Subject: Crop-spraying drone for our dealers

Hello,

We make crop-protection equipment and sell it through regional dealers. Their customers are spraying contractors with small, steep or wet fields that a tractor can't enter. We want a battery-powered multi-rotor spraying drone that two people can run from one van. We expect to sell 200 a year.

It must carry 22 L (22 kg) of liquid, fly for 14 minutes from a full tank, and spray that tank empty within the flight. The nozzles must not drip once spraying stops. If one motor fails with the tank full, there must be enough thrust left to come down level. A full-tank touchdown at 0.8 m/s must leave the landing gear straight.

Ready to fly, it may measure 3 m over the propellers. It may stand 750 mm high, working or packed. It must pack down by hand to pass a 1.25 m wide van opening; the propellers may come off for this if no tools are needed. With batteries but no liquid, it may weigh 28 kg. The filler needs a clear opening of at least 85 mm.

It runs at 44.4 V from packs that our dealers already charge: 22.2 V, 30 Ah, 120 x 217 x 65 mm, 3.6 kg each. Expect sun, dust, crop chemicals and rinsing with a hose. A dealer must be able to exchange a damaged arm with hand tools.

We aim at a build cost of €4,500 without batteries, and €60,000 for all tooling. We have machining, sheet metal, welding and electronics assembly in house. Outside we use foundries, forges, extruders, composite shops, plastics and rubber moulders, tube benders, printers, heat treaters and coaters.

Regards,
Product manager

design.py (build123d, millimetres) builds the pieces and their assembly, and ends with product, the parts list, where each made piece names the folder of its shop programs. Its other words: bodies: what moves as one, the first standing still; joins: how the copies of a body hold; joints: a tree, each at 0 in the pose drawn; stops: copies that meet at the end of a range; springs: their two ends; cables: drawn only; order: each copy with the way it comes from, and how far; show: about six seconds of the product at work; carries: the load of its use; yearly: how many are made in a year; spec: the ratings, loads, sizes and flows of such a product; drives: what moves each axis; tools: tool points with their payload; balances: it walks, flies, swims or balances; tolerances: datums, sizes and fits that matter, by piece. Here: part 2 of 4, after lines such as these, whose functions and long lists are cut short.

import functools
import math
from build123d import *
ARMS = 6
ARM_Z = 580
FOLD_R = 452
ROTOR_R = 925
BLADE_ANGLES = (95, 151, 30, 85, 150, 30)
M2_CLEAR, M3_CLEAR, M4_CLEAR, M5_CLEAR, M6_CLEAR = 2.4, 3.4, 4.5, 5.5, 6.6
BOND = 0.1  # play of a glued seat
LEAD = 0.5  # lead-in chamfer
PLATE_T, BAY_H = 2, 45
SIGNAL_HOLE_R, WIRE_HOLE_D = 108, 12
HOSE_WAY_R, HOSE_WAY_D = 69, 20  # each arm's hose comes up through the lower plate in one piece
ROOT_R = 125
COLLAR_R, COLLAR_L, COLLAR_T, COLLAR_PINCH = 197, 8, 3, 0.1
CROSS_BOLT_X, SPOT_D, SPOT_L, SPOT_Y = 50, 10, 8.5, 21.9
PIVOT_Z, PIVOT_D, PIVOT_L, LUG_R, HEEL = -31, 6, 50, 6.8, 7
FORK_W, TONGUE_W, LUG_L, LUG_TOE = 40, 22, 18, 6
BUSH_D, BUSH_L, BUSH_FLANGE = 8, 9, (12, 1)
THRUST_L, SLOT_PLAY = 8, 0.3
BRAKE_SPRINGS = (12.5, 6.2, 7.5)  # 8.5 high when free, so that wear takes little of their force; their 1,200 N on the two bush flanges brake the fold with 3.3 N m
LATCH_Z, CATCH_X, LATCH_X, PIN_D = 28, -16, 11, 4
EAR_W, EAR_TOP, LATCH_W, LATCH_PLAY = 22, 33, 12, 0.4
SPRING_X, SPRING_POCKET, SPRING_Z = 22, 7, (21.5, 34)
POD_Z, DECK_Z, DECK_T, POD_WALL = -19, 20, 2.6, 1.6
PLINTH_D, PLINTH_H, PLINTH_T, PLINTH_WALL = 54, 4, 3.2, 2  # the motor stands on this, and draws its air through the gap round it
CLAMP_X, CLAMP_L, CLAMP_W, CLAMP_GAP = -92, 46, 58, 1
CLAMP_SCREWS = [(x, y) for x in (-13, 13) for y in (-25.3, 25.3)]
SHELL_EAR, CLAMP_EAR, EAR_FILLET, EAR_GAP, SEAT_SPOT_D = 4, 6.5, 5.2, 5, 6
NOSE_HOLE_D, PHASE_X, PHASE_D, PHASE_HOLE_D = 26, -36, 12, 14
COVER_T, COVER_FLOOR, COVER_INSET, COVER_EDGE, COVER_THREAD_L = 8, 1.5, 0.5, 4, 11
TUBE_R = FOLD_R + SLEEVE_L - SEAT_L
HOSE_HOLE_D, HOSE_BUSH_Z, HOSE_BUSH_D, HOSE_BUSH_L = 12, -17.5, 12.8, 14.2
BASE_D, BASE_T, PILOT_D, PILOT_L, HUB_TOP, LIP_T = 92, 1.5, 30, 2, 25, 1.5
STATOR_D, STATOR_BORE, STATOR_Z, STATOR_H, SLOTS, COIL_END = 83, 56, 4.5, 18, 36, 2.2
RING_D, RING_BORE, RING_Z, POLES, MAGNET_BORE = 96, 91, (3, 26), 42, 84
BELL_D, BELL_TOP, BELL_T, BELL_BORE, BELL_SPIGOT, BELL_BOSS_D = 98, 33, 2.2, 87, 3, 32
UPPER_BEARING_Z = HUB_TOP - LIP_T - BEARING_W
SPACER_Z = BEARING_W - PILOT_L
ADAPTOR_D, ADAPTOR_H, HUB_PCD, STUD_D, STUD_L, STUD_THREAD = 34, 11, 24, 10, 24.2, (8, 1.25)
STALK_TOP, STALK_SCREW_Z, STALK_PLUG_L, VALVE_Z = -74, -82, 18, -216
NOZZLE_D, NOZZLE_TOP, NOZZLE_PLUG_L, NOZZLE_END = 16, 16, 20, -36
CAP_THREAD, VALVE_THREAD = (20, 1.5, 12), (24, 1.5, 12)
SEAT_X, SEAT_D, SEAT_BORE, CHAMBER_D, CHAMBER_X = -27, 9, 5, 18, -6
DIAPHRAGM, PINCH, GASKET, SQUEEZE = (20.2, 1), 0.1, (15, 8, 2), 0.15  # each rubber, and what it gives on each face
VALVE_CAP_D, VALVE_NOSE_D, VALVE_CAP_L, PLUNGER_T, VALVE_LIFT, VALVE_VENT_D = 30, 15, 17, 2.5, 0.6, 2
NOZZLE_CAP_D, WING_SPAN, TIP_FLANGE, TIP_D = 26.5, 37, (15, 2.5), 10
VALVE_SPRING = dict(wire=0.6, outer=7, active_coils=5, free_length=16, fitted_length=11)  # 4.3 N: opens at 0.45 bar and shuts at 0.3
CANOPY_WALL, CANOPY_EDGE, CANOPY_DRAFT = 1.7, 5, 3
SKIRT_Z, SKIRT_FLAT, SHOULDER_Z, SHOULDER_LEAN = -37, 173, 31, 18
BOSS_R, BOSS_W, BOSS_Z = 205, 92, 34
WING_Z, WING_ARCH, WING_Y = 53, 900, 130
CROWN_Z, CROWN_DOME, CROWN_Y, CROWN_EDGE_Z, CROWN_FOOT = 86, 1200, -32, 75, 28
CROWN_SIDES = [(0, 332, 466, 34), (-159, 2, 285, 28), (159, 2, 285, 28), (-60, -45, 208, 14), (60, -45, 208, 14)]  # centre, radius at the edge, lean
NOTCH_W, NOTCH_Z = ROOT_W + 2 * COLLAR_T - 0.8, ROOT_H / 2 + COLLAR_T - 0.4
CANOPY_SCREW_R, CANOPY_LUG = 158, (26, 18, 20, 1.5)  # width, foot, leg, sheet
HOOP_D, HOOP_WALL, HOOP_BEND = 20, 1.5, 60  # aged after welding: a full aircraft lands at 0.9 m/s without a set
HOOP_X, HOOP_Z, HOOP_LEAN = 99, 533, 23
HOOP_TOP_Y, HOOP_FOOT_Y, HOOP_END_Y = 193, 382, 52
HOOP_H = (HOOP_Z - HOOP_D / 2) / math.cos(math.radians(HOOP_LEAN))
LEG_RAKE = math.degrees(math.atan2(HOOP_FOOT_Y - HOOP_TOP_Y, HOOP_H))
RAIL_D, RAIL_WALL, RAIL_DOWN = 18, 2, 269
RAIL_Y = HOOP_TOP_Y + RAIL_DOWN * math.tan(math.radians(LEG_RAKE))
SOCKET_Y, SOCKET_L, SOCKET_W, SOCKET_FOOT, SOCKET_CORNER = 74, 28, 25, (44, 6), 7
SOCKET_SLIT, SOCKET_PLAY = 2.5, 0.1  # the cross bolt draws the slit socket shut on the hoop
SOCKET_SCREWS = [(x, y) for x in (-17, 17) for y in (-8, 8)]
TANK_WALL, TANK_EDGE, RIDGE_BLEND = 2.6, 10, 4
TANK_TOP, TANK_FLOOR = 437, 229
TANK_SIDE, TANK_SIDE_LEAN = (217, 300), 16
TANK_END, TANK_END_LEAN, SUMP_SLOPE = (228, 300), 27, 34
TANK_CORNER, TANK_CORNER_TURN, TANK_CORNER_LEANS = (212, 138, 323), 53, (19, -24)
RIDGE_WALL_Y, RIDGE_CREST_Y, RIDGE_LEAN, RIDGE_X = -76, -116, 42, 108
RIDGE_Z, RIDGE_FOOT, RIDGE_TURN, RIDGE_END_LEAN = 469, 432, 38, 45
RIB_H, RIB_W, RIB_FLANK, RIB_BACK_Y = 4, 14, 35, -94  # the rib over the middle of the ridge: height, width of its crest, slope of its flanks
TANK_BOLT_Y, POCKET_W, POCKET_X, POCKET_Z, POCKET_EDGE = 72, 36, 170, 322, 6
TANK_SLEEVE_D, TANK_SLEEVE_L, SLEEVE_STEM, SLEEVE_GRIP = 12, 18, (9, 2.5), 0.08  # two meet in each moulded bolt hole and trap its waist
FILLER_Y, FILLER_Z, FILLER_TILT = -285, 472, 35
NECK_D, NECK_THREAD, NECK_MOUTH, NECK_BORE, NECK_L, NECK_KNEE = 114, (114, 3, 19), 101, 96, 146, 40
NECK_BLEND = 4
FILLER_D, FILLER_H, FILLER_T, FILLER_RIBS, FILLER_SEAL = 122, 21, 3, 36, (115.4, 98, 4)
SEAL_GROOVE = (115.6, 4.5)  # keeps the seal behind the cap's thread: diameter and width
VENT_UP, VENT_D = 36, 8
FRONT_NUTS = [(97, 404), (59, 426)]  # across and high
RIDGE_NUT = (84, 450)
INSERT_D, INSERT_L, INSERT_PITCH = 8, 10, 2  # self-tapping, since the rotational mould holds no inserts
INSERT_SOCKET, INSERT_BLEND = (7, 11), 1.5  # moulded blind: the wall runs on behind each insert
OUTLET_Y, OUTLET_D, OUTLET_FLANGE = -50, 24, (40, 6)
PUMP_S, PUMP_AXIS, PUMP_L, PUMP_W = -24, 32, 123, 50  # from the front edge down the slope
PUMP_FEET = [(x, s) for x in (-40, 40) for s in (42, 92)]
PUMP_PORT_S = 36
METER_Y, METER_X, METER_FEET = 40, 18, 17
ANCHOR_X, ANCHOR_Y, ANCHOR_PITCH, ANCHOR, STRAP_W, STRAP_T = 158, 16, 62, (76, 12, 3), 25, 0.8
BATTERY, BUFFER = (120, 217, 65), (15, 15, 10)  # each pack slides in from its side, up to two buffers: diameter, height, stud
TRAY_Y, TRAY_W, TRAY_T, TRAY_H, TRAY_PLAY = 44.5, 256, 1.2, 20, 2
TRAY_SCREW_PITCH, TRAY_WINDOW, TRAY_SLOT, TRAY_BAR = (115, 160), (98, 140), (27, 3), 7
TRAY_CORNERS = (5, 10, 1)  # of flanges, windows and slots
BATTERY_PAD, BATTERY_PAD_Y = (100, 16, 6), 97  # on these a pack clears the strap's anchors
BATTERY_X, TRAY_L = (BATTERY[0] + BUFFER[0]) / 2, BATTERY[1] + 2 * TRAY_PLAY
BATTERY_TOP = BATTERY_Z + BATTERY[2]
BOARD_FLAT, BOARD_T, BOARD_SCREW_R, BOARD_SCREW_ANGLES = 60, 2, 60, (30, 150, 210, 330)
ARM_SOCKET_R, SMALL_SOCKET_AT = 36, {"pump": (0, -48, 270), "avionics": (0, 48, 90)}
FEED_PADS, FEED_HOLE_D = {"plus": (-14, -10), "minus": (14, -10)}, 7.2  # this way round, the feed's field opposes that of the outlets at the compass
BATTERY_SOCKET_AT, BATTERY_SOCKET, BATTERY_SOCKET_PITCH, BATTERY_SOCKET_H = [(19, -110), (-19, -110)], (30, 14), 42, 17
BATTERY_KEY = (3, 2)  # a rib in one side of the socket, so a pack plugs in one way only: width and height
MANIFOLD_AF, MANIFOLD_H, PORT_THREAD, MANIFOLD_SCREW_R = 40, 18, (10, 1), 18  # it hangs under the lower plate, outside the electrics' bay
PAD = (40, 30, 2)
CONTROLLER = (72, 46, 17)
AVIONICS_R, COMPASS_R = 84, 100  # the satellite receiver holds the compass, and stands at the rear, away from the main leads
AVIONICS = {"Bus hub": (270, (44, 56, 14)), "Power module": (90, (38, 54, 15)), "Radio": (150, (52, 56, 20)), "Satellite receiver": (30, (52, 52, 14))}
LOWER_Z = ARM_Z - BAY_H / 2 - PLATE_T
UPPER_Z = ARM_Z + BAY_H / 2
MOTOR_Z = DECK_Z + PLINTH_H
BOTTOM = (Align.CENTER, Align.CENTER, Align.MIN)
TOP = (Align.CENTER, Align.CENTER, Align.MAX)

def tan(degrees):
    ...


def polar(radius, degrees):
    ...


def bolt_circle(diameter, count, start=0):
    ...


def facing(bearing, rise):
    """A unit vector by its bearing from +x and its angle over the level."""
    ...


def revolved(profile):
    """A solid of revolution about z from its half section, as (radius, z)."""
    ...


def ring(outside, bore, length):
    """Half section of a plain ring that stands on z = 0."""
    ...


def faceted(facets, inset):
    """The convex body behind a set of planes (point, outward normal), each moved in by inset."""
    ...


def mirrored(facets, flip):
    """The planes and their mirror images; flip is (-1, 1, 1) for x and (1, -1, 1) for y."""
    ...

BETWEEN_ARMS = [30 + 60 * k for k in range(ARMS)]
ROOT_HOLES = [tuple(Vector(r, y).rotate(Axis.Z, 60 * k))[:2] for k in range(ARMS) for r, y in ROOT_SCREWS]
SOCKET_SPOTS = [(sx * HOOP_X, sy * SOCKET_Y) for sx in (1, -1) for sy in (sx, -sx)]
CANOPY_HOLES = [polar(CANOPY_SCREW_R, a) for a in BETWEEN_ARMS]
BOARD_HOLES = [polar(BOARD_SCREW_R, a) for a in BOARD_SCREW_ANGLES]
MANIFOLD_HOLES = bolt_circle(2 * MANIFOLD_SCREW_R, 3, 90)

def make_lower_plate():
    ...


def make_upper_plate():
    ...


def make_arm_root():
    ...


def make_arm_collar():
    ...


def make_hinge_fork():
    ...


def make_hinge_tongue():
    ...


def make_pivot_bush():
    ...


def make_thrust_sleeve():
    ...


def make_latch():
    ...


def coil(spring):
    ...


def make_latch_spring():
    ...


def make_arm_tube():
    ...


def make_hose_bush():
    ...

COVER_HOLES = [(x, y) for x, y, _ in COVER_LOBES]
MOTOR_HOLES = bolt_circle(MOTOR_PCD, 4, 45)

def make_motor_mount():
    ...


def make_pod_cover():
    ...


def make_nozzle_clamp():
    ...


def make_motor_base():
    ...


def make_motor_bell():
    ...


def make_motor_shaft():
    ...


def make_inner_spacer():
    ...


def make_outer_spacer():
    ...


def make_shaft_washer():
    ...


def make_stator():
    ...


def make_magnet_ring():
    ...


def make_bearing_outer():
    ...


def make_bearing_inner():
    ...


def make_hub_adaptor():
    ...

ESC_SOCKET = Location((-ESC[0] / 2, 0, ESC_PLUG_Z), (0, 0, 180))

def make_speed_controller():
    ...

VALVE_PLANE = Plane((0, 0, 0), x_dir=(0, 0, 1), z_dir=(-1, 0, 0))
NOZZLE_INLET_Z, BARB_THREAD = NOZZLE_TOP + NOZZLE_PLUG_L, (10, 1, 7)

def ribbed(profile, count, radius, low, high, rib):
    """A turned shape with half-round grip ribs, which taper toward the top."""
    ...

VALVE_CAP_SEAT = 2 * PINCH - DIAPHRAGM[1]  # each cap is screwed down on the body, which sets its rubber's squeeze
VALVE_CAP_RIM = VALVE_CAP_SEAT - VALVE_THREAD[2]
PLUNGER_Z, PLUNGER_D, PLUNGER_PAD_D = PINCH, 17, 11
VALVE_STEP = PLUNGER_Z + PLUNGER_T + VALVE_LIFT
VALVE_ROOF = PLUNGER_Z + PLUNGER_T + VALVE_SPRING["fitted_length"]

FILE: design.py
VALVE_CAP_ROOM = [(VALVE_THREAD[0] / 2, VALVE_CAP_RIM), (VALVE_THREAD[0] / 2, VALVE_CAP_SEAT), (DIAPHRAGM[0] / 2 + 0.1, VALVE_CAP_SEAT), (DIAPHRAGM[0] / 2 + 0.1, 0),
                  (PLUNGER_D / 2 + 0.2, 0), (PLUNGER_D / 2 + 0.15, VALVE_STEP), (4.5, VALVE_STEP), (4.2, VALVE_ROOF), (0, VALVE_ROOF)]


def valve_cap_blank():
    outside = [(0, VALVE_CAP_L - 0.7), (VALVE_NOSE_D / 2 - 1.2, VALVE_CAP_L - 0.7), (VALVE_NOSE_D / 2 - 0.3, VALVE_CAP_L - 1.7), (VALVE_NOSE_D / 2, 6.2),
               (11.5, 6.2), (VALVE_CAP_D / 2 - 0.3, 2.5), (VALVE_CAP_D / 2, VALVE_CAP_RIM)]
    return ribbed(VALVE_CAP_ROOM + outside, 10, VALVE_CAP_D / 2 - 0.4, VALVE_CAP_RIM, 2, 1.6)


def make_valve_cap():
    with BuildPart() as cap:
        add(valve_cap_blank())
        Cylinder(VALVE_VENT_D / 2, VALVE_CAP_L, align=BOTTOM, mode=Mode.SUBTRACT)  # vents the room behind the diaphragm
    return cap.part


# The plunger's face falls away round its pad, which leaves the diaphragm a 3 mm ring to flex in.
PLUNGER = [(0, 0), (PLUNGER_PAD_D / 2, 0), (PLUNGER_D / 2, 0.8), (PLUNGER_D / 2, PLUNGER_T), (2.7, PLUNGER_T), (2.7, 8.5), (2.2, 9), (0, 9)]


def make_plunger():
    return revolved(PLUNGER)


def make_valve_spring():
    return coil(VALVE_SPRING)


def make_diaphragm():
    with BuildPart() as diaphragm:
        Cylinder(DIAPHRAGM[0] / 2, DIAPHRAGM[1], align=BOTTOM)
    return diaphragm.part


def make_tip_gasket():
    return revolved(ring(*GASKET))


TIP_Z = NOZZLE_END - GASKET[2] + 2 * SQUEEZE
NOZZLE_CAP_SEAT = NOZZLE_END - TIP_Z + TIP_FLANGE[1]
NOZZLE_CAP_RIM = NOZZLE_CAP_SEAT + CAP_THREAD[2]
NOZZLE_CAP_ROOM = [(TIP_D / 2 + 0.1, -8), (TIP_D / 2 + 0.25, 0), (TIP_FLANGE[0] / 2 + 0.1, 0), (TIP_FLANGE[0] / 2 + 0.15, NOZZLE_CAP_SEAT),
                   (CAP_THREAD[0] / 2, NOZZLE_CAP_SEAT), (CAP_THREAD[0] / 2, NOZZLE_CAP_RIM)]


def make_nozzle_cap():
    with BuildPart() as cap:
        add(revolved(NOZZLE_CAP_ROOM + [(NOZZLE_CAP_D / 2, NOZZLE_CAP_RIM), (NOZZLE_CAP_D / 2 - 0.4, NOZZLE_CAP_SEAT + 0.5), (11.2, 1.5), (11, -1), (8.2, -3.5), (7.8, -8)]))
        with BuildSketch(Plane.XY.offset(NOZZLE_CAP_RIM)):
            with PolarLocations(WING_SPAN / 2 - 4, 2):
                SlotOverall(8, 3.2)
        extrude(amount=NOZZLE_CAP_SEAT + 1 - NOZZLE_CAP_RIM, taper=1.5)
        with Locations((0, 0, NOZZLE_CAP_SEAT + 1)):
            with Locations(bolt_circle(NOZZLE_CAP_D + 0.6, 12)[1:6] + bolt_circle(NOZZLE_CAP_D + 0.6, 12)[7:]):
                Cone(1.3, 1.6, CAP_THREAD[2] - 1, align=BOTTOM)
    return cap.part


def make_spray_tip():
    flange, thick = TIP_FLANGE
    return revolved([(3, 0), (flange / 2, 0), (flange / 2, -thick), (TIP_D / 2, -thick), (TIP_D / 2, -12), (2.5, -17), (0.6, -17), (0.6, -15), (3, -11)])


BARB_HEX, BARB_STEM, BARB_L, HOSE_NUT_Z = (11, 3), 9, 15, 3.5


def make_hose_barb():
    d, _, length = BARB_THREAD
    with BuildPart() as barb:
        add(revolved([(2, -length), (d / 2, -length), (d / 2, BARB_STEM), (3, BARB_STEM), (3, BARB_L - 4), (3.4, BARB_L - 4), (2.7, BARB_L), (2, BARB_L)]))
        with BuildSketch():
            RegularPolygon(BARB_HEX[0] / 2, 6, major_radius=False)
            Circle(2.5, mode=Mode.SUBTRACT)
        extrude(amount=BARB_HEX[1])
    return barb.part


def make_hose_nut():
    with BuildPart() as nut:  # clamps the hose on the barb; it is tightened under the stalk, before the nozzle goes in
        with BuildSketch():
            RegularPolygon(BARB_HEX[0] / 2, 6, major_radius=False)
            Circle(4.1, mode=Mode.SUBTRACT)
        extrude(amount=BARB_L - HOSE_NUT_Z)
        Cylinder(BARB_THREAD[0] / 2, BARB_STEM - HOSE_NUT_Z + 1, align=BOTTOM, mode=Mode.SUBTRACT)
    return nut.part


# ================================================================ Canopy
def softened(body, radius):
    """Rounds every edge of a body but those of its underside."""
    low = body.bounding_box().min.Z
    return body.solid().fillet(radius, [e for e in body.edges() if e.center().Z > low + 0.01])


@functools.cache
def canopy_body(inset, below=0):
    """The canopy as a solid, its faces moved in by inset and its skirt carried on downward by below."""
    edge, floor = CANOPY_EDGE - inset, ((0, 0, SKIRT_Z - below - inset), Vector(0, 0, -1))
    eaves = SKIRT_FLAT - (SHOULDER_Z - SKIRT_Z) * tan(CANOPY_DRAFT) - 3
    skirt = faceted([floor, ((0, 0, SHOULDER_Z), Vector(0, 0, 1))] + [((*polar(SKIRT_FLAT, a), SKIRT_Z), facing(a, CANOPY_DRAFT)) for a in BETWEEN_ARMS], inset)
    wing = [((0, 0, SHOULDER_Z - 4 - inset), Vector(0, 0, -1)), ((0, WING_Y, 0), Vector(0, 1, 0)), ((*polar(eaves, 30), SHOULDER_Z), facing(30, SHOULDER_LEAN))]
    with BuildPart() as wings:
        add(faceted(mirrored(mirrored(wing, (-1, 1, 1)), (1, -1, 1)), inset))
        with Locations((0, 0, WING_Z - WING_ARCH)):
            Cylinder(WING_ARCH - inset, 600, rotation=(0, 90, 0), mode=Mode.INTERSECT)
    boss = mirrored([((BOSS_R, 0, SKIRT_Z), facing(0, CANOPY_DRAFT)), ((0, BOSS_W / 2, SKIRT_Z), facing(90, CANOPY_DRAFT))], (1, -1, 1))
    boss = faceted(boss + [floor, ((0, 0, BOSS_Z), Vector(0, 0, 1)), ((ROOT_R, 0, 0), Vector(-1, 0, 0))], inset)
    with BuildPart() as crown:
        with BuildSketch(Plane.XZ.offset(-CROWN_Y)):
            with Locations((0, CROWN_Z - CROWN_DOME)):
                Circle(CROWN_DOME - inset)
            with Locations((0, CROWN_FOOT)):
                Rectangle(250, 100, align=(Align.MIN, Align.MIN), mode=Mode.INTERSECT)
        revolve(axis=Axis((0, CROWN_Y, 0), (0, 0, 1)))
        for x, y, radius, lean in CROWN_SIDES:
            radius -= inset / polar(1, lean)[0]
            with Locations(Location((x, y, 0), (0, 0, math.degrees(math.atan2(y, x))))):
                Cone(radius + CROWN_EDGE_Z * tan(lean), radius + (CROWN_EDGE_Z - 100) * tan(lean), 100, align=BOTTOM, mode=Mode.INTERSECT)
    with BuildPart() as body:
        add(softened(skirt, edge))
        add(softened(wings.part, edge))
        for k in range(ARMS):
            add(softened(boss.rotate(Axis.Z, 60 * k), edge + 1))
        add(softened(crown.part, edge))
    return body.part


def make_canopy():
    with BuildPart() as canopy:
        add(canopy_body(0))
        add(canopy_body(CANOPY_WALL, 5), mode=Mode.SUBTRACT)
        with Locations((0, 0, NOTCH_Z)):
            with PolarLocations(BOSS_R - 2, ARMS):
                Box(20, NOTCH_W, 100, align=TOP, mode=Mode.SUBTRACT)
    return canopy.part


LUG_BACK = SKIRT_FLAT - (CANOPY_WALL + BOND) / polar(1, CANOPY_DRAFT)[0] - (-BAY_H / 2 - SKIRT_Z) * tan(CANOPY_DRAFT) - CANOPY_SCREW_R
CLINCH_HOLE = 4.2


def make_canopy_lug():
    width, foot, leg, sheet = CANOPY_LUG
    lean = tan(CANOPY_DRAFT)
    inner = LUG_BACK - sheet / polar(1, CANOPY_DRAFT)[0]
    with BuildPart() as lug:
        with BuildSketch(Plane.XZ) as side:
            Polygon((LUG_BACK - foot, 0), (LUG_BACK, 0), (LUG_BACK - leg * lean, leg), (inner - leg * lean, leg), (inner - sheet * lean, sheet), (LUG_BACK - foot, sheet), align=None)
            fillet(side.vertices().sort_by_distance((LUG_BACK, 0, 0))[0], 2 * sheet)
            fillet(side.vertices().sort_by_distance((inner, sheet, 0))[0], sheet)
        extrude(amount=width / 2, both=True)
        Cylinder(CLINCH_HOLE / 2, 3 * sheet, mode=Mode.SUBTRACT)
    return lug.part


# ================================================================ Landing gear. A hoop lies in its xy plane and hangs from its top bar toward -y.
HOOP_CORNERS = [(HOOP_END_Y, 0), (HOOP_TOP_Y, 0), (HOOP_FOOT_Y, -HOOP_H), (-HOOP_FOOT_Y, -HOOP_H), (-HOOP_TOP_Y, 0), (-HOOP_END_Y, 0)]
HOOP_BOLT_WAY = Vector(0, -polar(1, HOOP_LEAN)[1], polar(1, HOOP_LEAN)[0])


def make_hoop():
    with BuildPart() as hoop:
        with BuildLine() as path:
            FilletPolyline(*HOOP_CORNERS, radius=HOOP_BEND)
        with BuildSketch(Plane.YZ.offset(HOOP_END_Y)):
            Circle(HOOP_D / 2)
            Circle(HOOP_D / 2 - HOOP_WALL, mode=Mode.SUBTRACT)
        sweep(path=path.line)
        for x in (-SOCKET_Y, SOCKET_Y):
            with Locations(Plane((x, 0, 0), z_dir=HOOP_BOLT_WAY)):
                Cylinder(M5_CLEAR / 2, 2 * HOOP_D, mode=Mode.SUBTRACT)
    return hoop.part


RAIL_END = RAIL_Y - 3


def make_rail():
    with BuildPart() as rail:
        with BuildSketch(Plane.YZ):
            Circle(RAIL_D / 2)
            Circle(RAIL_D / 2 - RAIL_WALL, mode=Mode.SUBTRACT)
        extrude(amount=RAIL_END, both=True)
        for side in (1, -1):
            with Locations(Plane((side * RAIL_Y, 0, 0), z_dir=(side * tan(LEG_RAKE), -1, 0))):  # coped to the leg
                Cylinder(HOOP_D / 2, 4 * RAIL_D, mode=Mode.SUBTRACT)
            with Locations(Location((side * TANK_BOLT_Y, 0, 0), (90, 0, 0))):
                Cylinder(M6_CLEAR / 2, 2 * RAIL_D, mode=Mode.SUBTRACT)
    return rail.part


SOCKET_UP, SOCKET_BORE = LOWER_Z - HOOP_Z, HOOP_D + SOCKET_PLAY


def make_leg_socket():
    foot, thick = SOCKET_FOOT
    with BuildPart() as socket:
        with BuildSketch() as end:
            with Locations((0, SOCKET_UP)):
                Rectangle(foot, thick, align=(Align.CENTER, Align.MAX))
                Rectangle(SOCKET_W, SOCKET_UP + SOCKET_W / 2, align=(Align.CENTER, Align.MAX))
            fillet(end.vertices().group_by(Axis.Y)[0], SOCKET_CORNER)
            fillet([v for v in end.vertices() if abs(v.Y - SOCKET_UP + thick) < 0.01 and abs(v.X) < foot / 2 - 1], 4.5)
            Circle(SOCKET_BORE / 2, mode=Mode.SUBTRACT)
        extrude(amount=SOCKET_L / 2, both=True)
        chamfer([e for e in socket.edges().filter_by(GeomType.CIRCLE) if abs(e.radius - SOCKET_BORE / 2) < 0.01], LEAD)
        Box(SOCKET_SLIT, SOCKET_W, SOCKET_L, align=(Align.CENTER, Align.MAX, Align.CENTER), mode=Mode.SUBTRACT)
        Cylinder(M5_CLEAR / 2, foot, rotation=(0, 90, 0), mode=Mode.SUBTRACT)
        for x, z in SOCKET_SCREWS:
            with Locations(Plane((x, SOCKET_UP, z), z_dir=(0, -1, 0))):
                Cylinder(4 / 2, thick + 5, align=BOTTOM, mode=Mode.SUBTRACT)
    return socket.part


# ================================================================ Tank
HOOP_UP = facing(180, 90 - HOOP_LEAN)
RAIL_TOP = Vector(HOOP_X, 0, HOOP_Z) - HOOP_UP * (RAIL_DOWN - RAIL_D / 2)
NECK_AXIS = facing(270, 90 - FILLER_TILT)
FILLER = Plane((0, FILLER_Y, FILLER_Z), x_dir=(1, 0, 0), z_dir=NECK_AXIS)
SEAL_SQUEEZE = 0.6
RIM = FILLER.offset(SEAL_SQUEEZE - FILLER_T - FILLER_SEAL[2])
NECK = RIM.offset(-NECK_THREAD[2])
TANK_FRONT = Plane((0, -TANK_END[0], TANK_END[1]), x_dir=(1, 0, 0), z_dir=facing(270, TANK_END_LEAN))
SUMP = Plane(TANK_FRONT.origin, x_dir=(-1, 0, 0), z_dir=facing(270, SUMP_SLOPE - 90))
RIDGE_SLOPE = (0, RIDGE_CREST_Y, RIDGE_Z), facing(270, RIDGE_LEAN)


def filler_neck(inset):
    """The neck hangs from its rim, and its round knee runs into the tank's front."""
    with BuildPart() as neck:
        with Locations((0, 0, -inset)):
            Cylinder(NECK_D / 2 - inset, NECK_L - 2 * inset, align=TOP, rotation=(0, 0, 90))
        fillet(neck.edges().sort_by(Axis.Z)[0], NECK_KNEE - inset)
        fillet(neck.edges().sort_by(Axis.Z)[-1], 5.5 - inset)
    return neck.part


def bolt_pocket(grow):
    """The groove in the tank's side that a bolt stands in; its floor sheds water outward."""
    with BuildPart() as pocket:
        with BuildSketch() as plan:
            Polygon((0, -POCKET_W / 2 + 6), (80, -POCKET_W / 2 - 15), (80, POCKET_W / 2 + 15), (0, POCKET_W / 2 - 6), align=None)
            fillet(plan.vertices(), 10)
            if grow:
                offset(amount=grow)
        extrude(amount=200 + grow)
        fillet(pocket.edges().group_by(Axis.Z)[0], 6 + grow)
    return Location((POCKET_X - 3, 0, POCKET_Z + 1), (0, 3, 0)) * Pos(0, 0, -grow) * pocket.part


def ridge_rib(inset):
    """The rib that runs over the ridge and down its slope toward the filler; its sides and ends lie inside the tank."""
    room = [((0, 0, TANK_TOP - 10), Vector(0, 0, -1)), ((0, RIDGE_WALL_Y - 8, 0), Vector(0, 1, 0)), ((0, RIDGE_CREST_Y - 38, 0), Vector(0, -1, 0)), ((2 * RIB_W, 0, 0), Vector(1, 0, 0))]
    facets = [((0, RIB_BACK_Y, RIDGE_Z + RIB_H), facing(90, 90 - RIB_FLANK)), ((0, 0, TANK_FLOOR), Vector(0, 0, -1))]
    for point, normal in (((0, 0, RIDGE_Z), Vector(0, 0, 1)), RIDGE_SLOPE):
        crest = Vector(point) + normal * RIB_H
        facets += [(tuple(crest), normal), (tuple(crest + Vector(RIB_W / 2, 0, 0)), (normal + Vector(tan(RIB_FLANK), 0, 0)).normalized())]
    return softened(faceted(mirrored(facets, (-1, 1, 1)), inset), TANK_EDGE - inset) & faceted(mirrored(room, (-1, 1, 1)), 0)


@functools.cache
def tank_body(inset):
    """The tank as a solid, its faces moved in by inset."""
    facets = [((0, 0, TANK_TOP), Vector(0, 0, 1)), ((0, 0, TANK_FLOOR), Vector(0, 0, -1)), ((TANK_SIDE[0], 0, TANK_SIDE[1]), facing(0, TANK_SIDE_LEAN)),
              (tuple(RAIL_TOP), -HOOP_UP), (tuple(TANK_FRONT.origin), TANK_FRONT.z_dir), (tuple(SUMP.origin), SUMP.z_dir)]
    facets += [(TANK_CORNER, facing(TANK_CORNER_TURN, lean)) for lean in TANK_CORNER_LEANS]
    shell = faceted(mirrored(mirrored(facets, (-1, 1, 1)), (1, -1, 1)), inset)
    ridge = [((0, 0, RIDGE_Z), Vector(0, 0, 1)), ((0, 0, RIDGE_FOOT - inset), Vector(0, 0, -1)), ((0, RIDGE_WALL_Y, TANK_TOP), facing(90, 8)),
             RIDGE_SLOPE, ((RIDGE_X, RIDGE_WALL_Y, RIDGE_Z), facing(-RIDGE_TURN, RIDGE_END_LEAN))]
    with BuildPart() as body:
        add(shell.solid().fillet(TANK_EDGE - inset, shell.edges()))
        add(softened(faceted(mirrored(ridge, (-1, 1, 1)), inset), 7 - inset))
        fillet(body.edges(Select.NEW), RIDGE_BLEND + inset)
        add(ridge_rib(inset))
        add(NECK.location * filler_neck(inset))
        front = body.faces().sort_by_distance(TANK_FRONT.from_local_coords((100, 60, -inset)))[0]
        fillet(front.inner_wires().edges(), NECK_BLEND + inset)
        with Locations([Rot(0, 0, turn) * Pos(0, y, 0) for turn in (0, 180) for y in (-TANK_BOLT_Y, TANK_BOLT_Y)]):
            add(bolt_pocket(inset), mode=Mode.SUBTRACT)
        fillet(body.edges(Select.NEW), POCKET_EDGE - inset)
    return body.part


def on_slope(point, normal, x, z):
    """The place at x and height z on a plane that leans about x."""
    point = Vector(point)
    return Plane((x, point.Y - (z - point.Z) * normal.Z / normal.Y, z), x_dir=(1, 0, 0), z_dir=normal).location


PUMP = SUMP.location * Pos(0, PUMP_S, 0)
METER = Location((METER_X, METER_Y, TANK_FLOOR), (180, 0, 0))
ANCHORS = [Location((side * ANCHOR_X, ANCHOR_Y, TANK_TOP), (0, 0, 90)) for side in (1, -1)]
TRAY = Pos(0, TRAY_Y, TANK_TOP)
TRAY_HOLES = [(i * TRAY_SCREW_PITCH[0], j * TRAY_SCREW_PITCH[1] / 2) for i in (0, 1, -1) for j in (1, -1)]  # the buffers take the first two
PUMP_HOLES = [PUMP * Pos(x, s) for x, s in PUMP_FEET]
METER_HOLES = [METER * Pos(side * METER_FEET, 0) for side in (1, -1)]
ANCHOR_HOLES = [at * Pos(side * ANCHOR_PITCH / 2, 0) for at in ANCHORS for side in (1, -1)]
TANK_NUTS = PUMP_HOLES + METER_HOLES + ANCHOR_HOLES + [TRAY * Pos(*hole) for hole in TRAY_HOLES]
TANK_NUTS += [on_slope(TANK_FRONT.origin, TANK_FRONT.z_dir, side * x, z) for x, z in FRONT_NUTS for side in (1, -1)]
TANK_NUTS += [on_slope(*RIDGE_SLOPE, side * RIDGE_NUT[0], RIDGE_NUT[1]) for side in (1, -1)]
TANK_BOLTS = [Rot(0, 0, turn) * Plane(RAIL_TOP + Vector(0, y, 0), x_dir=(0, 1, 0), z_dir=HOOP_UP).location for turn in (0, 180) for y in (-TANK_BOLT_Y, TANK_BOLT_Y)]
OUTLET = Location((0, OUTLET_Y, TANK_FLOOR), (180, 0, 0))
TANK_GRIP = 2 * TANK_SLEEVE_L


def sleeve_side(grow=0):
    """The outside of a tank sleeve, from its head to the end of its stem, grown by a wall."""
    r, step = TANK_SLEEVE_D / 2 + grow, (TANK_SLEEVE_D - SLEEVE_STEM[0]) / 2
    shoulder = TANK_SLEEVE_L - SLEEVE_STEM[1] + grow * tan(22.5)
    return [(r, 0), (r, shoulder - step), (r - step, shoulder), (r - step, TANK_SLEEVE_L)]


@functools.cache
def tank_room(inset):
    """The tank's body less the pins that stand in the mould, all faces moved in by inset."""
    with BuildPart() as peg:
        Cylinder(INSERT_SOCKET[0] / 2 + inset, 2 * (INSERT_SOCKET[1] + inset))
        if inset:
            fillet(peg.edges().filter_by(GeomType.CIRCLE), inset)
    side = sleeve_side(inset - SLEEVE_GRIP / 2)[:-1]
    bolt_pin = revolved([(0, 0), *side, *[(r, TANK_GRIP - z) for r, z in side[::-1]], (0, TANK_GRIP)])
    with BuildPart() as room:
        add(tank_body(inset))
        for pin, places in ((peg.part, TANK_NUTS), (bolt_pin, TANK_BOLTS)):
            with Locations(places):
                add(pin, mode=Mode.SUBTRACT)
            if inset:
                fillet(room.edges(Select.NEW), INSERT_BLEND)
    return room.part


def make_tank():
    with BuildPart() as tank:
        add(tank_room(0))
        add(tank_room(TANK_WALL), mode=Mode.SUBTRACT)
        with Locations(NECK):
            Cylinder(NECK_MOUTH / 2, 4 * TANK_WALL, mode=Mode.SUBTRACT)
        with Locations(OUTLET):
            Cylinder(OUTLET_D / 2, 4 * TANK_WALL, mode=Mode.SUBTRACT)
    return tank.part


TANK_SLEEVE = [(M6_CLEAR / 2, 0), *sleeve_side()[:-1], (SLEEVE_STEM[0] / 2, TANK_SLEEVE_L - 0.2), (SLEEVE_STEM[0] / 2 - 0.2, TANK_SLEEVE_L), (M6_CLEAR / 2, TANK_SLEEVE_L)]
OUTLET_THREAD, STRAINER_D, STRAINER_THREAD_L = (16, 1.5), 20, 9
TANK_OUTLET = [(OUTLET_THREAD[0] / 2, -TANK_WALL), (OUTLET_D / 2 - LEAD, -TANK_WALL), (OUTLET_D / 2, LEAD - TANK_WALL), (OUTLET_D / 2, 0), (OUTLET_FLANGE[0] / 2, 0),
               (OUTLET_FLANGE[0] / 2, OUTLET_FLANGE[1]), (13, OUTLET_FLANGE[1]), (13, 16), (OUTLET_THREAD[0] / 2, 16)]
NECK_RING = [(NECK_BORE / 2, -TANK_WALL), (NECK_MOUTH / 2, -TANK_WALL), (NECK_MOUTH / 2, 0), (NECK_THREAD[0] / 2, 0), (NECK_THREAD[0] / 2, NECK_THREAD[2] - 4),
             (NECK_THREAD[0] / 2 - 2.5, NECK_THREAD[2] - 3.5), (NECK_THREAD[0] / 2 - 2.5, NECK_THREAD[2]), (NECK_BORE / 2, NECK_THREAD[2])]


def make_neck_ring():
    return revolved(NECK_RING)  # spin-welded into the neck, under the cap


def make_tank_sleeve():
    return revolved(TANK_SLEEVE)  # the tank bolt clamps through a pair of these, not through the plastic


def make_tank_outlet():
    return revolved(TANK_OUTLET)


def make_strainer():
    with BuildPart() as strainer:
        add(revolved([(6, -STRAINER_THREAD_L), (OUTLET_THREAD[0] / 2, -STRAINER_THREAD_L), (OUTLET_THREAD[0] / 2, 0), (STRAINER_D / 2, 0), (STRAINER_D / 2, 25), (0, 25), (0, 23), (6, 23)]))
        with Locations((0, 0, 11.5)):  # the mesh over its windows is left off
            with PolarLocations(8, 6):
                Box(6, 3, 20, mode=Mode.SUBTRACT)
    return strainer.part


FILLER_LIP = -FILLER_T - SEAL_GROOVE[1]
FILLER_ROOM = [(NECK_THREAD[0] / 2, -FILLER_H), (NECK_THREAD[0] / 2, FILLER_LIP), (SEAL_GROOVE[0] / 2, FILLER_LIP), (SEAL_GROOVE[0] / 2, -FILLER_T), (0, -FILLER_T)]


def make_filler_cap():
    outside = [(0, 0), (FILLER_D / 2 - 4, 0), (FILLER_D / 2 - 1.8, -1), (FILLER_D / 2 - 0.6, -3.5), (FILLER_D / 2, -FILLER_H)]
    with BuildPart() as cap:
        add(ribbed(FILLER_ROOM + outside, FILLER_RIBS, FILLER_D / 2 - 0.5, -FILLER_H, -5, 1.8))
        with Locations((0, VENT_UP)):
            Cylinder(VENT_D / 2, 4 * FILLER_T, mode=Mode.SUBTRACT)
    return cap.part


def make_filler_seal():
    return revolved(ring(*FILLER_SEAL))


def make_vent():
    return revolved([(1, -7), (VENT_D / 2 - 0.3, -7), (VENT_D / 2 + 0.4, -FILLER_T), (VENT_D / 2, -FILLER_T), (VENT_D / 2, 0), (10, 0), (10, 2), (7, 4), (1, 4)])


def make_tank_insert():
    with BuildPart() as insert:  # its cutting slot is left off
        Cylinder(INSERT_D / 2, INSERT_L, align=TOP)
        chamfer(insert.edges().sort_by(Axis.Z)[0], 0.8)
        Cylinder(4 / 2, INSERT_L, align=TOP, mode=Mode.SUBTRACT)
    return insert.part


def make_strap_anchor():
    with BuildPart() as anchor:
        with BuildSketch():
            SlotOverall(*ANCHOR[:2])
            with GridLocations(ANCHOR_PITCH, 0, 2, 1):
                Circle(M4_CLEAR / 2, mode=Mode.SUBTRACT)
        extrude(amount=ANCHOR[2])
    return anchor.part


def strap(bar_at, bar, load, top):
    """Side view of a strap over a load of that width and height; each end is looped round a bar."""
    (x, z), t = bar_at, STRAP_T
    foot, rise = x - bar[0] / 2 - t, z + bar[1] / 2
    under, over = [(foot, rise), (load / 2, top)], [(foot + t, rise), (load / 2 + t, top + t)]
    with BuildSketch() as side:
        Polygon(*under, *[(-u, v) for u, v in under[::-1]], *[(-u, v) for u, v in over], *over[::-1], align=None)
        with Locations((x, z), (-x, z)):
            Rectangle(bar[0] + 2 * t, bar[1] + 2 * t)
            Rectangle(*bar, mode=Mode.SUBTRACT)
    return side.sketch


def make_strap():
    with BuildPart() as band:  # runs across both packs and their own straps
        extrude(Plane.XZ * strap((ANCHOR_X, WASHERS[4][2] + ANCHOR[2] / 2), ANCHOR[1:], 2 * BATTERY_X + BATTERY[0], BATTERY_TOP + STRAP_T), STRAP_W / 2, both=True)
    return band.part


def make_pack_strap():
    with BuildPart() as band:
        extrude(Plane.YZ * strap(((TRAY_L + TRAY_T) / 2, TRAY_H - TRAY_BAR / 2), (TRAY_T, TRAY_BAR), BATTERY[1], BATTERY_TOP), STRAP_W / 2, both=True)
    return band.part


def make_battery_tray():
    with BuildPart() as tray:  # spans the tank's roof from ridge to rear wall; its flanges guide the packs and take their straps
        with BuildSketch(Plane.YZ) as section:
            Rectangle(TRAY_L + 2 * TRAY_T, TRAY_H, align=(Align.CENTER, Align.MIN))
            with Locations((0, TRAY_T)):
                Rectangle(TRAY_L, TRAY_H, align=(Align.CENTER, Align.MIN), mode=Mode.SUBTRACT)
            outer, inner = section.vertices().group_by(Axis.Y)[:2]
            fillet(outer, 2 * TRAY_T)
            fillet(inner, TRAY_T)
        extrude(amount=TRAY_W / 2, both=True)
        fillet(tray.edges().group_by(Axis.Z)[-1].filter_by(Axis.Y), TRAY_CORNERS[0])
        with BuildSketch():
            with GridLocations(2 * BATTERY_X, 0, 2, 1):
                RectangleRounded(*TRAY_WINDOW, TRAY_CORNERS[1])
            with Locations(TRAY_HOLES):
                Circle(M4_CLEAR / 2)
        extrude(amount=TRAY_T, mode=Mode.SUBTRACT)
        with BuildSketch(Plane.XZ):
            with Locations([(side * BATTERY_X, TRAY_H - TRAY_BAR - TRAY_SLOT[1] / 2) for side in (1, -1)]):
                RectangleRounded(*TRAY_SLOT, TRAY_CORNERS[2])
        extrude(amount=TRAY_L, both=True, mode=Mode.SUBTRACT)
    return tray.part


def make_buffer():
    d, height, stud = BUFFER
    return revolved([(0, -stud), (2, -stud), (2, 0), (d / 2, 0), (d / 2, height - 1), (d / 2 - 1, height), (0, height)])


# ================================================================ Pump and plumbing. The pump's axis runs along y, PUMP_AXIS over its feet.
PUMP_ROTOR = (34, 74, 116)  # diameter, from, to


def make_pump():
    along = Plane((0, 0, PUMP_AXIS), x_dir=(1, 0, 0), z_dir=(0, 1, 0))
    with BuildPart() as pump:  # its diaphragm and valves are drawn as a plain bore
        with BuildSketch(along):
            RectangleRounded(PUMP_W - 6, PUMP_W - 8, 12)
        extrude(amount=18)
        with BuildSketch(along.offset(18)):
            RectangleRounded(PUMP_W, PUMP_W + 2, 7)
        extrude(amount=44)
        with Locations(along.offset(62)):
            Cylinder(PUMP_W / 2 - 2, PUMP_L - 62, align=BOTTOM)
        with Locations((0, PUMP_PORT_S, PUMP_AXIS + PUMP_W / 2)):  # pressure switch
            Box(24, 26, 9, align=BOTTOM)
        with BuildSketch():
            with Locations([(side * 35, sum(s for _, s in PUMP_FEET) / 4) for side in (1, -1)]):
                RectangleRounded(28, 66, 4)
            with Locations(PUMP_FEET):
                Circle(M4_CLEAR / 2, mode=Mode.SUBTRACT)
        extrude(amount=4)
        with Locations([(side * 23, 52, 0) for side in (1, -1)]):
            Box(4, 20, 16, align=BOTTOM)
        with Locations(along.offset(PUMP_ROTOR[1] - 1)):
            Cylinder(PUMP_ROTOR[0] / 2 + 0.5, PUMP_ROTOR[2] - PUMP_ROTOR[1] + 2, align=BOTTOM, mode=Mode.SUBTRACT)
        with Locations(along.offset(50)):
            Cylinder(3.03, PUMP_L - 53, align=BOTTOM, mode=Mode.SUBTRACT)
        with Locations(Location((0, PUMP_PORT_S, PUMP_AXIS), (0, 90, 0))):
            Cylinder(4.5, PUMP_W, mode=Mode.SUBTRACT)
        for side in (1, -1):
            with Locations(Plane((side * PUMP_W / 2, PUMP_PORT_S, PUMP_AXIS), z_dir=(-side, 0, 0))):
                Cylinder(OUTLET_THREAD[0] / 2, 10, align=BOTTOM, mode=Mode.SUBTRACT)
    return pump.part


def make_pump_rotor():
    d, start, end = PUMP_ROTOR
    return revolved([(0, 50.1), (3, 50.1), (3, start), (d / 2, start), (d / 2, end), (3, end), (3, PUMP_L - 3.1), (0, PUMP_L - 3.1)])


ELBOW_Z, ELBOW_L = 13, 24

def elbow(thread, body):
    """A push-in elbow for 12 mm hose: its thread points to -z and its collet to +x."""
    with BuildPart() as part:
        Cylinder(thread / 2, 6, align=TOP)
        Cylinder(body / 2, ELBOW_Z + 9.5, align=BOTTOM)
        fillet(part.edges().sort_by(Axis.Z)[-1], 3)
        with Locations(Location((0, 0, ELBOW_Z), (0, 90, 0))):
            Cylinder(8.5, ELBOW_L, align=BOTTOM)
            Cylinder(4.5, ELBOW_L, align=BOTTOM, mode=Mode.SUBTRACT)
        with Locations((0, 0, -6)):
            Cylinder(thread / 2 - 2, ELBOW_Z + 8, align=BOTTOM, mode=Mode.SUBTRACT)
    return part.part


def make_hose_elbow():
    return elbow(OUTLET_THREAD[0], 22)


def make_inlet_elbow():
    return elbow(PORT_THREAD[0], 18)


FITTING_L = 18


def make_hose_fitting():
    with BuildPart() as fitting:
        add(revolved([(2.5, -6), (PORT_THREAD[0] / 2, -6), (PORT_THREAD[0] / 2, 0), (6.5, 0), (6.5, FITTING_L - 3), (5.5, FITTING_L - 3), (7, FITTING_L - 1), (7, FITTING_L), (2.5, FITTING_L)]))
        with BuildSketch():
            RegularPolygon(7, 6, major_radius=False, rotation=30)
            Circle(3, mode=Mode.SUBTRACT)
        extrude(amount=6)
    return fitting.part


METER_L, METER_AXIS = 64, 12


def make_flow_meter():
    with BuildPart() as meter:
        with BuildSketch():
            SlotOverall(2 * METER_FEET + 10, 14)
            with GridLocations(2 * METER_FEET, 0, 2, 1):
                Circle(M4_CLEAR / 2, mode=Mode.SUBTRACT)
        extrude(amount=4)
        Cylinder(12.5, 24, align=BOTTOM)
        with Locations(Location((0, 0, METER_AXIS), (90, 0, 0))):
            Cylinder(8, METER_L)
            Cylinder(4.5, METER_L, mode=Mode.SUBTRACT)
    return meter.part


PORT_DEPTH, GALLERY_D, MANIFOLD_INLET_L, MANIFOLD_THREAD_L = 9, 5, 13, 9


def make_manifold():
    with BuildPart() as manifold:
        with BuildSketch():
            RegularPolygon(MANIFOLD_AF / 2, ARMS, major_radius=False, rotation=30)
        extrude(amount=MANIFOLD_H)
        for k in range(ARMS):
            with Locations(Plane((*polar(MANIFOLD_AF / 2, 60 * k), MANIFOLD_H / 2), z_dir=-facing(60 * k, 0))):
                Cylinder(PORT_THREAD[0] / 2, PORT_DEPTH, align=BOTTOM, mode=Mode.SUBTRACT)
        for k in range(ARMS // 2):
            with Locations(Plane((0, 0, MANIFOLD_H / 2), z_dir=facing(60 * k, 0))):
                Cylinder(GALLERY_D / 2, MANIFOLD_AF, mode=Mode.SUBTRACT)
        Cylinder(PORT_THREAD[0] / 2, MANIFOLD_INLET_L, align=BOTTOM, mode=Mode.SUBTRACT)
        with Locations([(x, y, MANIFOLD_H) for x, y in MANIFOLD_HOLES]):
            Cylinder(3 / 2, MANIFOLD_THREAD_L, align=TOP, mode=Mode.SUBTRACT)
    return manifold.part


# ================================================================ Electrics
def make_power_board():
    with BuildPart() as board:  # dipped in conformal coat once its leads are soldered
        with BuildSketch():
            RegularPolygon(BOARD_FLAT, ARMS, major_radius=False, rotation=30)
            with Locations(BOARD_HOLES):
                Circle(3.2 / 2, mode=Mode.SUBTRACT)
            with Locations(list(FEED_PADS.values())):
                Circle(FEED_HOLE_D / 2, mode=Mode.SUBTRACT)
            with PolarLocations(ARM_PIN_R, ARMS):
                with GridLocations(0, XT90[3], 1, 2):
                    Circle(3.8 / 2, mode=Mode.SUBTRACT)
            for x, y, angle in SMALL_SOCKET_AT.values():
                with Locations([Location((x, y), angle) * Pos(1, side * XT30[3] / 2) for side in (1, -1)]):
                    Circle(1.9 / 2, mode=Mode.SUBTRACT)
        extrude(amount=BOARD_T)
    return board.part


XT90, XT30 = (27, 21, 10.5, 10.9), (12, 10.4, 5.4, 5)  # length, width, height, contact pitch
ARM_PIN_R = ARM_SOCKET_R + 2.5


def keyed(size, inset):
    """End view of a keyed power connector: two corners are cut off on the minus side."""
    with BuildSketch() as sketch:
        with Locations((0, size[2] / 2)):
            Rectangle(size[1] - 2 * inset, size[2] - 2 * inset)
        chamfer(sketch.vertices().group_by(Axis.X)[-1], size[2] / 4)
    return Plane.YZ * sketch.sketch


def board_socket(size):
    with BuildPart() as socket:
        extrude(keyed(size, 0), size[0], dir=(1, 0, 0))
        extrude(Pos(size[0] / 2, 0, 0) * keyed(size, 0.8), size[0] / 2, dir=(1, 0, 0), mode=Mode.SUBTRACT)
    return socket.part


def lead_plug(size):
    with BuildPart() as plug:
        extrude(keyed(size, 0), size[0] * 0.75, dir=(1, 0, 0))
        extrude(keyed(size, 0.78), size[0] / 2, dir=(-1, 0, 0))
    return plug.part


def make_arm_socket():
    return board_socket(XT90)


def make_arm_plug():
    return lead_plug(XT90)


def make_small_socket():
    return board_socket(XT30)


def make_small_plug():
    return lead_plug(XT30)


def battery_nose(grip=0):
    """End view of a battery plug's nose, with its keyway."""
    length, width = BATTERY_SOCKET
    with BuildSketch() as sketch:
        SlotOverall(length - 4 + grip, width - 4 + grip)
        with Locations((0, (width - 4) / 2)):
            Rectangle(BATTERY_KEY[0], 2 * BATTERY_KEY[1], mode=Mode.SUBTRACT)
    return sketch.sketch


def make_battery_socket():
    length, width = BATTERY_SOCKET
    with BuildPart() as socket:  # its flange lies on the lower plate, and its leads leave sideways
        with BuildSketch():
            SlotOverall(BATTERY_SOCKET_PITCH + 8, width + 3)
            with GridLocations(BATTERY_SOCKET_PITCH, 0, 2, 1):
                Circle(3 / 2, mode=Mode.SUBTRACT)
        extrude(amount=6)
        with BuildSketch():
            SlotOverall(length - 0.4, width - 0.4)
        extrude(amount=-12)
        with BuildSketch():
            SlotOverall(length, width)
        extrude(amount=BATTERY_SOCKET_H)
        extrude(Plane.XY.offset(-12) * battery_nose(), 10, mode=Mode.SUBTRACT)
    return socket.part


BATTERY_PLUG_H = 20


def make_battery_plug():
    length, width = BATTERY_SOCKET
    with BuildPart() as plug:
        extrude(battery_nose(0.04), 10)
        with BuildSketch():
            RectangleRounded(length + 2, width + 2, 3)
        extrude(amount=-BATTERY_PLUG_H)
    return plug.part


def case(size, corner=4):
    with BuildPart() as box:
        with BuildSketch():
            RectangleRounded(*size[:2], corner)
        extrude(amount=size[2])
        chamfer(box.edges().group_by(Axis.Z)[-1], 1)
    return box.part


def make_battery():
    with BuildPart() as battery:
        add(case(BATTERY, 6))
        fillet(battery.edges().group_by(Axis.Z)[0], RIDGE_BLEND)
    return battery.part


def make_battery_pad():
    with BuildPart() as pad:  # stuck on the tray, under one end of a pack
        with BuildSketch():
            RectangleRounded(*BATTERY_PAD[:2], 5)
        extrude(amount=BATTERY_PAD[2])
    return pad.part


def make_flight_controller():
    return case(CONTROLLER)


def make_bus_hub():
    return case(AVIONICS["Bus hub"][1])


def make_power_module():
    return case(AVIONICS["Power module"][1])


def make_satellite_receiver():
    size = AVIONICS["Satellite receiver"][1]
    return case(size, size[0] / 2 - 4)


def make_radio():
    size = AVIONICS["Radio"][1]
    with BuildPart() as radio:
        add(case(size))
        with BuildSketch(Plane.XY.offset(size[2])):  # its cooling fan
            RectangleRounded(30, 30, 3)
            Circle(14, mode=Mode.SUBTRACT)
            Circle(6)
            with PolarLocations(10, 7):
                Rectangle(9.5, 1.5, rotation=25)
        extrude(amount=6)
    return radio.part


def make_lamp():
    return case((30, 24, 10))


def grommet(hole, bore, panel, rim=2.5):
    r = hole / 2
    return revolved([(bore / 2, -2), (r + rim, -2), (r + rim, 0), (r, 0), (r, panel), (r + 0.7, panel), (r - 0.3, panel + 2), (bore / 2, panel + 2)])


def make_grommet():
    return grommet(WIRE_HOLE_D, 7.2, PLATE_T)


def make_hose_grommet():
    return grommet(HOSE_WAY_D, 16, PLATE_T)  # its skin, which closes round the hose, is left off


def make_phase_grommet():
    return grommet(PHASE_HOLE_D, 11.6, DECK_T, 1.5)


def make_foam_pad():
    with BuildPart() as pad:
        with BuildSketch():
            RectangleRounded(*PAD[:2], 3)
        extrude(amount=PAD[2])
    return pad.part


# ================================================================ Standard parts
SOCKET_HEADS = {2: (3.8, 2, 1.5), 3: (5.5, 3, 2.5), 4: (7, 4, 3), 5: (8.5, 5, 4), 6: (10, 6, 5)}  # ISO 4762: head, height, key
BUTTON_HEADS = {3: (5.7, 1.65, 2), 4: (7.6, 2.2, 2.5), 5: (9.5, 2.75, 3)}  # ISO 7380
WASHERS = {4: (9, 4.3, 0.8), 6: (12, 6.4, 1.6)}  # ISO 7089: outside, bore, thickness
LOCK_NUTS = {4: (7, 3.2, 5), 5: (8, 4.7, 6.2), 6: (10, 5.2, 7)}  # ISO 10511: across flats, hexagon, height


def keyed_head(profile, height, key):
    with BuildPart() as screw:
        add(revolved(profile))
        with BuildSketch(Plane.XY.offset(height)):
            RegularPolygon(key / 2, 6, major_radius=False)
        extrude(amount=-0.55 * height, mode=Mode.SUBTRACT)
    return screw.part


@functools.cache
def cap_screw(d, length):
    head, height, key = SOCKET_HEADS[d]
    return keyed_head([(0, -length), (0.38 * d, -length), (d / 2, 0.12 * d - length), (d / 2, 0), (head / 2, 0), (head / 2, 0.9 * height), (0.45 * head, height), (0, height)], height, key)


@functools.cache
def button_screw(d, length):
    head, height, key = BUTTON_HEADS[d]
    return keyed_head([(0, -length), (0.38 * d, -length), (d / 2, 0.12 * d - length), (d / 2, 0), (head / 2, 0), (head / 2, 0.15 * height), (0.42 * head, 0.5 * height),
                       (0.22 * head, height), (0, height)], height, key)


@functools.cache
def lock_nut(d):
    flats, hexagon, height = LOCK_NUTS[d]
    with BuildPart() as nut:
        with BuildSketch():
            RegularPolygon(flats / 2, 6, major_radius=False)
        extrude(amount=hexagon)
        Cylinder(0.46 * flats, height, align=BOTTOM)
        Cylinder(d / 2, height, align=BOTTOM, mode=Mode.SUBTRACT)
    return nut.part


def washer(d):
    return revolved(ring(*WASHERS[d]))


def dowel(length):
    return revolved([(0, 0), (PIN_D / 2 - 0.4, 0), (PIN_D / 2, 0.4), (PIN_D / 2, length - 0.4), (PIN_D / 2 - 0.4, length), (0, length)])


PIVOT_THREAD_L = 9.5


def make_pivot_screw():
    end = -PIVOT_L - PIVOT_THREAD_L
    return keyed_head([(0, end), (2.5, end), (2.5, -PIVOT_L), (PIVOT_D / 2 - 0.01, -PIVOT_L), (PIVOT_D / 2 - 0.01, 0), (5, 0), (5, 4), (4.5, 4.5), (0, 4.5)], 4.5, 3)


def make_brake_springs():
    return revolved(ring(*BRAKE_SPRINGS))  # five nested pairs, turned by turns, drawn as one ring


def make_tapping_screw():
    return revolved([(0, -4.5), (0.2, -4.5), (1.1, -2.7), (1.1, 0), (2.1, 0), (2.1, 1), (1.4, 1.8), (0, 1.8)])


def make_clinch_nut():
    return revolved([(1.5, -0.9), (CLINCH_HOLE / 2, -0.9), (CLINCH_HOLE / 2, 0), (3.15, 0), (3.15, 1.5), (1.5, 1.5)])


# ================================================================ Places. Those of an arm's pieces are given on the first arm.
ARM_AT = [Location((0, 0, ARM_Z), (0, 0, 60 * k)) for k in range(ARMS)]
FOLD, POD = Pos(FOLD_R, 0, 0), Pos(ROTOR_R, 0, 0)
MOTOR, CONTROLLER_AT = POD * Pos(0, 0, MOTOR_Z), POD * Pos(0, 0, POD_Z - COVER_T + COVER_FLOOR)
ROTOR_AT = [arm * MOTOR * Rot(0, 0, angle - 60 * k) for k, (arm, angle) in enumerate(zip(ARM_AT, BLADE_ANGLES))]
STALK = POD * Pos(CLAMP_X, 0, 0)
NOZZLE = STALK * Pos(0, 0, VALVE_Z)
VALVE = NOZZLE * VALVE_PLANE.offset(DIAPHRAGM[1] - 2 * PINCH - SEAT_X).location
FLIP, TO_LEFT, TO_RIGHT = Rot(180, 0, 0), Rot(-90, 0, 0), Rot(90, 0, 0)  # z turned to -z, +y and -y
PROP_Z = BELL_TOP + ADAPTOR_H
THRUST_Y = TONGUE_W / 2 + 2 * BUSH_FLANGE[1]
CLOCKWISE, ANTICLOCKWISE = (0, 2, 4), (1, 3, 5)
HOOP_AT = [Rot(0, 0, turn) * Plane((HOOP_X, 0, HOOP_Z), x_dir=(0, 1, 0), z_dir=facing(0, HOOP_LEAN)).location for turn in (0, 180)]
SOCKET_AT = [Location((x, y, HOOP_Z), (0, 0, 0 if x > 0 else 180)) for x, y in SOCKET_SPOTS]
LUG_AT = [Location((*polar(CANOPY_SCREW_R, a), LOWER_Z + PLATE_T), (0, 0, a)) for a in BETWEEN_ARMS]
BOARD_TOP = ARM_Z + BOARD_T
SMALL_AT = [Location((x, y, BOARD_TOP), (0, 0, a)) for x, y, a in SMALL_SOCKET_AT.values()]
DECK = UPPER_Z + PLATE_T
BATTERY_PLUG_Z = LOWER_Z + PLATE_T - 12
BATTERY_PORTS = [Location((x, y), -90 if x > 0 else 90) for x, y in BATTERY_SOCKET_AT]  # plus lies toward each one's own +x; turned against each other, they put two like packs in series
UNIT_AT = {name: Location((*polar(COMPASS_R if name == "Satellite receiver" else AVIONICS_R, a), DECK + PAD[2]), (0, 0, a)) for name, (a, _) in AVIONICS.items()}
PACK_AT = [TRAY * Pos(side * BATTERY_X, 0, 0) for side in (1, -1)]
TANK_BOLT_TOPS = [at * Pos(0, 0, TANK_GRIP) * FLIP for at in TANK_BOLTS]
MANIFOLD_Z = LOWER_Z - MANIFOLD_H
FITTING_Z = MANIFOLD_Z + MANIFOLD_H / 2 - ARM_Z
ELBOW_AT = [OUTLET * Pos(0, 0, 16) * Rot(0, 0, 120)] + [PUMP * Plane((side * PUMP_W / 2, PUMP_PORT_S, PUMP_AXIS), x_dir=(0, 1, 0), z_dir=(side, 0, 0)).location for side in (1, -1)]
INLET_AT = Pos(0, 0, MANIFOLD_Z) * FLIP * Rot(0, 0, -90)

if __name__ == "__main__":
    def each_arm(piece, *places):
        return [arm * place * piece for arm in ARM_AT for place in places]

    def each_rotor(piece, *places, arms=range(ARMS)):
        return [ROTOR_AT[k] * place * piece for k in arms for place in places]

    def spread(piece, spots, z, turn=Rot()):
        return [Pos(x, y, z) * turn * piece for x, y in spots]

    def placed(piece, places):
        return [place * piece for place in places]

    bearing_places = [Pos(0, 0, -PILOT_L), Pos(0, 0, UPPER_BEARING_Z)]
    cross_bolts = [FOLD * Pos(side * CROSS_BOLT_X, 0, 0) for side in (-1, 1)]
    assembly = Compound(children=[
        Pos(0, 0, LOWER_Z) * make_lower_plate(),  # Lower plate-1
        Pos(0, 0, UPPER_Z) * make_upper_plate(),  # Upper plate-1
        Pos(0, 0, ARM_Z) * make_canopy(),  # Canopy-1
        *placed(make_canopy_lug(), LUG_AT),  # Canopy lug
        *placed(make_clinch_nut(), [at * Pos(0, 0, CANOPY_LUG[3]) for at in LUG_AT]),  # Lug nut
        *spread(cap_screw(3, 6), CANOPY_HOLES, LOWER_Z, FLIP),  # Canopy screw
        *each_arm(make_arm_root(), Pos(ROOT_R, 0, 0)),  # Arm root
        *each_arm(make_arm_collar(), Pos(COLLAR_R, 0, 0)),  # Arm collar
        *spread(cap_screw(5, 12), ROOT_HOLES, LOWER_Z, FLIP),  # Lower screw
        *spread(cap_screw(5, 12), ROOT_HOLES, DECK),  # Upper screw
        *each_arm(make_hinge_fork(), FOLD * Rot(0, 0, 180)),  # Hinge fork
        *each_arm(make_hinge_tongue(), FOLD),  # Hinge tongue
        *each_arm(cap_screw(4, 50), *[at * Pos(0, SPOT_Y, 0) * TO_LEFT for at in cross_bolts]),  # Cross bolt
        *each_arm(lock_nut(4), *[at * Pos(0, -SPOT_Y, 0) * TO_RIGHT for at in cross_bolts]),  # Cross nut
        *each_arm(make_pivot_bush(), FOLD * Pos(0, TONGUE_W / 2, PIVOT_Z) * TO_LEFT, FOLD * Pos(0, -TONGUE_W / 2, PIVOT_Z) * TO_RIGHT),  # Pivot bush
        *each_arm(make_thrust_sleeve(), FOLD * Pos(0, THRUST_Y, PIVOT_Z) * TO_RIGHT),  # Thrust sleeve
        *each_arm(make_brake_springs(), FOLD * Pos(0, THRUST_Y + THRUST_L, PIVOT_Z) * TO_LEFT),  # Brake springs
        *each_arm(make_pivot_screw(), FOLD * Pos(0, THRUST_Y + THRUST_L + BRAKE_SPRINGS[2], PIVOT_Z) * TO_LEFT),  # Pivot screw
        *each_arm(washer(6), FOLD * Pos(0, -FORK_W / 2, PIVOT_Z) * TO_RIGHT),  # Pivot washer
        *each_arm(lock_nut(5), FOLD * Pos(0, -FORK_W / 2 - WASHERS[6][2], PIVOT_Z) * TO_RIGHT),  # Pivot nut
        *each_arm(make_latch(), FOLD * TO_RIGHT),  # Latch
        *each_arm(make_latch_spring(), FOLD * Pos(SPRING_X, 0, SPRING_Z[0])),  # Latch spring
        *each_arm(dowel(EAR_W + 2), *[FOLD * Pos(x, EAR_W / 2 + 1, LATCH_Z) * TO_RIGHT for x in (CATCH_X, LATCH_X)]),  # Latch pin
        *each_arm(make_arm_tube(), Pos(TUBE_R, 0, 0)),  # Arm tube
        *each_arm(make_hose_bush(), STALK * Pos(0, 0, HOSE_BUSH_Z)),  # Hose bush
        *each_arm(make_motor_mount(), POD),  # Motor mount
        *each_arm(make_pod_cover(), POD * Pos(0, 0, POD_Z - COVER_T)),  # Pod cover
        *each_arm(button_screw(3, 16), *[POD * Pos(x, y, POD_Z - COVER_T) * FLIP for x, y in COVER_HOLES]),  # Cover screw
        *each_arm(make_speed_controller(), CONTROLLER_AT),  # Speed controller
        *each_arm(make_arm_plug(), CONTROLLER_AT * ESC_SOCKET),  # Pod plug
        *each_arm(make_phase_grommet(), POD * Pos(PHASE_X, 0, DECK_Z) * FLIP),  # Phase grommet
        *each_arm(make_nozzle_clamp(), STALK * FLIP),  # Nozzle clamp
        *each_arm(cap_screw(3, 10), *[STALK * Pos(x, y, SHELL_EAR) for x, y in CLAMP_SCREWS]),  # Clamp screw
        *each_arm(make_motor_base(), MOTOR),  # Motor base
        *each_arm(cap_screw(4, 10), *[MOTOR * Pos(x, y, -PLINTH_T) * FLIP for x, y in MOTOR_HOLES]),  # Motor screw
        *each_arm(make_stator(), MOTOR * Pos(0, 0, STATOR_Z)),  # Stator
        *each_arm(make_bearing_outer(), *[MOTOR * at for at in bearing_places]),  # Bearing outer
        *each_arm(make_outer_spacer(), MOTOR * Pos(0, 0, SPACER_Z)),  # Outer spacer
        *each_rotor(make_bearing_inner(), *bearing_places),  # Bearing inner
        *each_rotor(make_inner_spacer(), Pos(0, 0, SPACER_Z)),  # Inner spacer
        *each_rotor(make_motor_shaft(), Pos()),  # Motor shaft
        *each_rotor(make_shaft_washer(), Pos(0, 0, -PILOT_L) * FLIP),  # Shaft washer
        *each_rotor(button_screw(5, 12), Pos(0, 0, -PILOT_L - 2) * FLIP),  # Shaft screw
        *each_rotor(make_motor_bell(), Pos()),  # Motor bell
        *each_rotor(make_magnet_ring(), Pos(0, 0, RING_Z[0])),  # Magnet ring
        *each_rotor(make_hub_adaptor(), Pos(0, 0, BELL_TOP), arms=CLOCKWISE),  # Left-hand adaptor
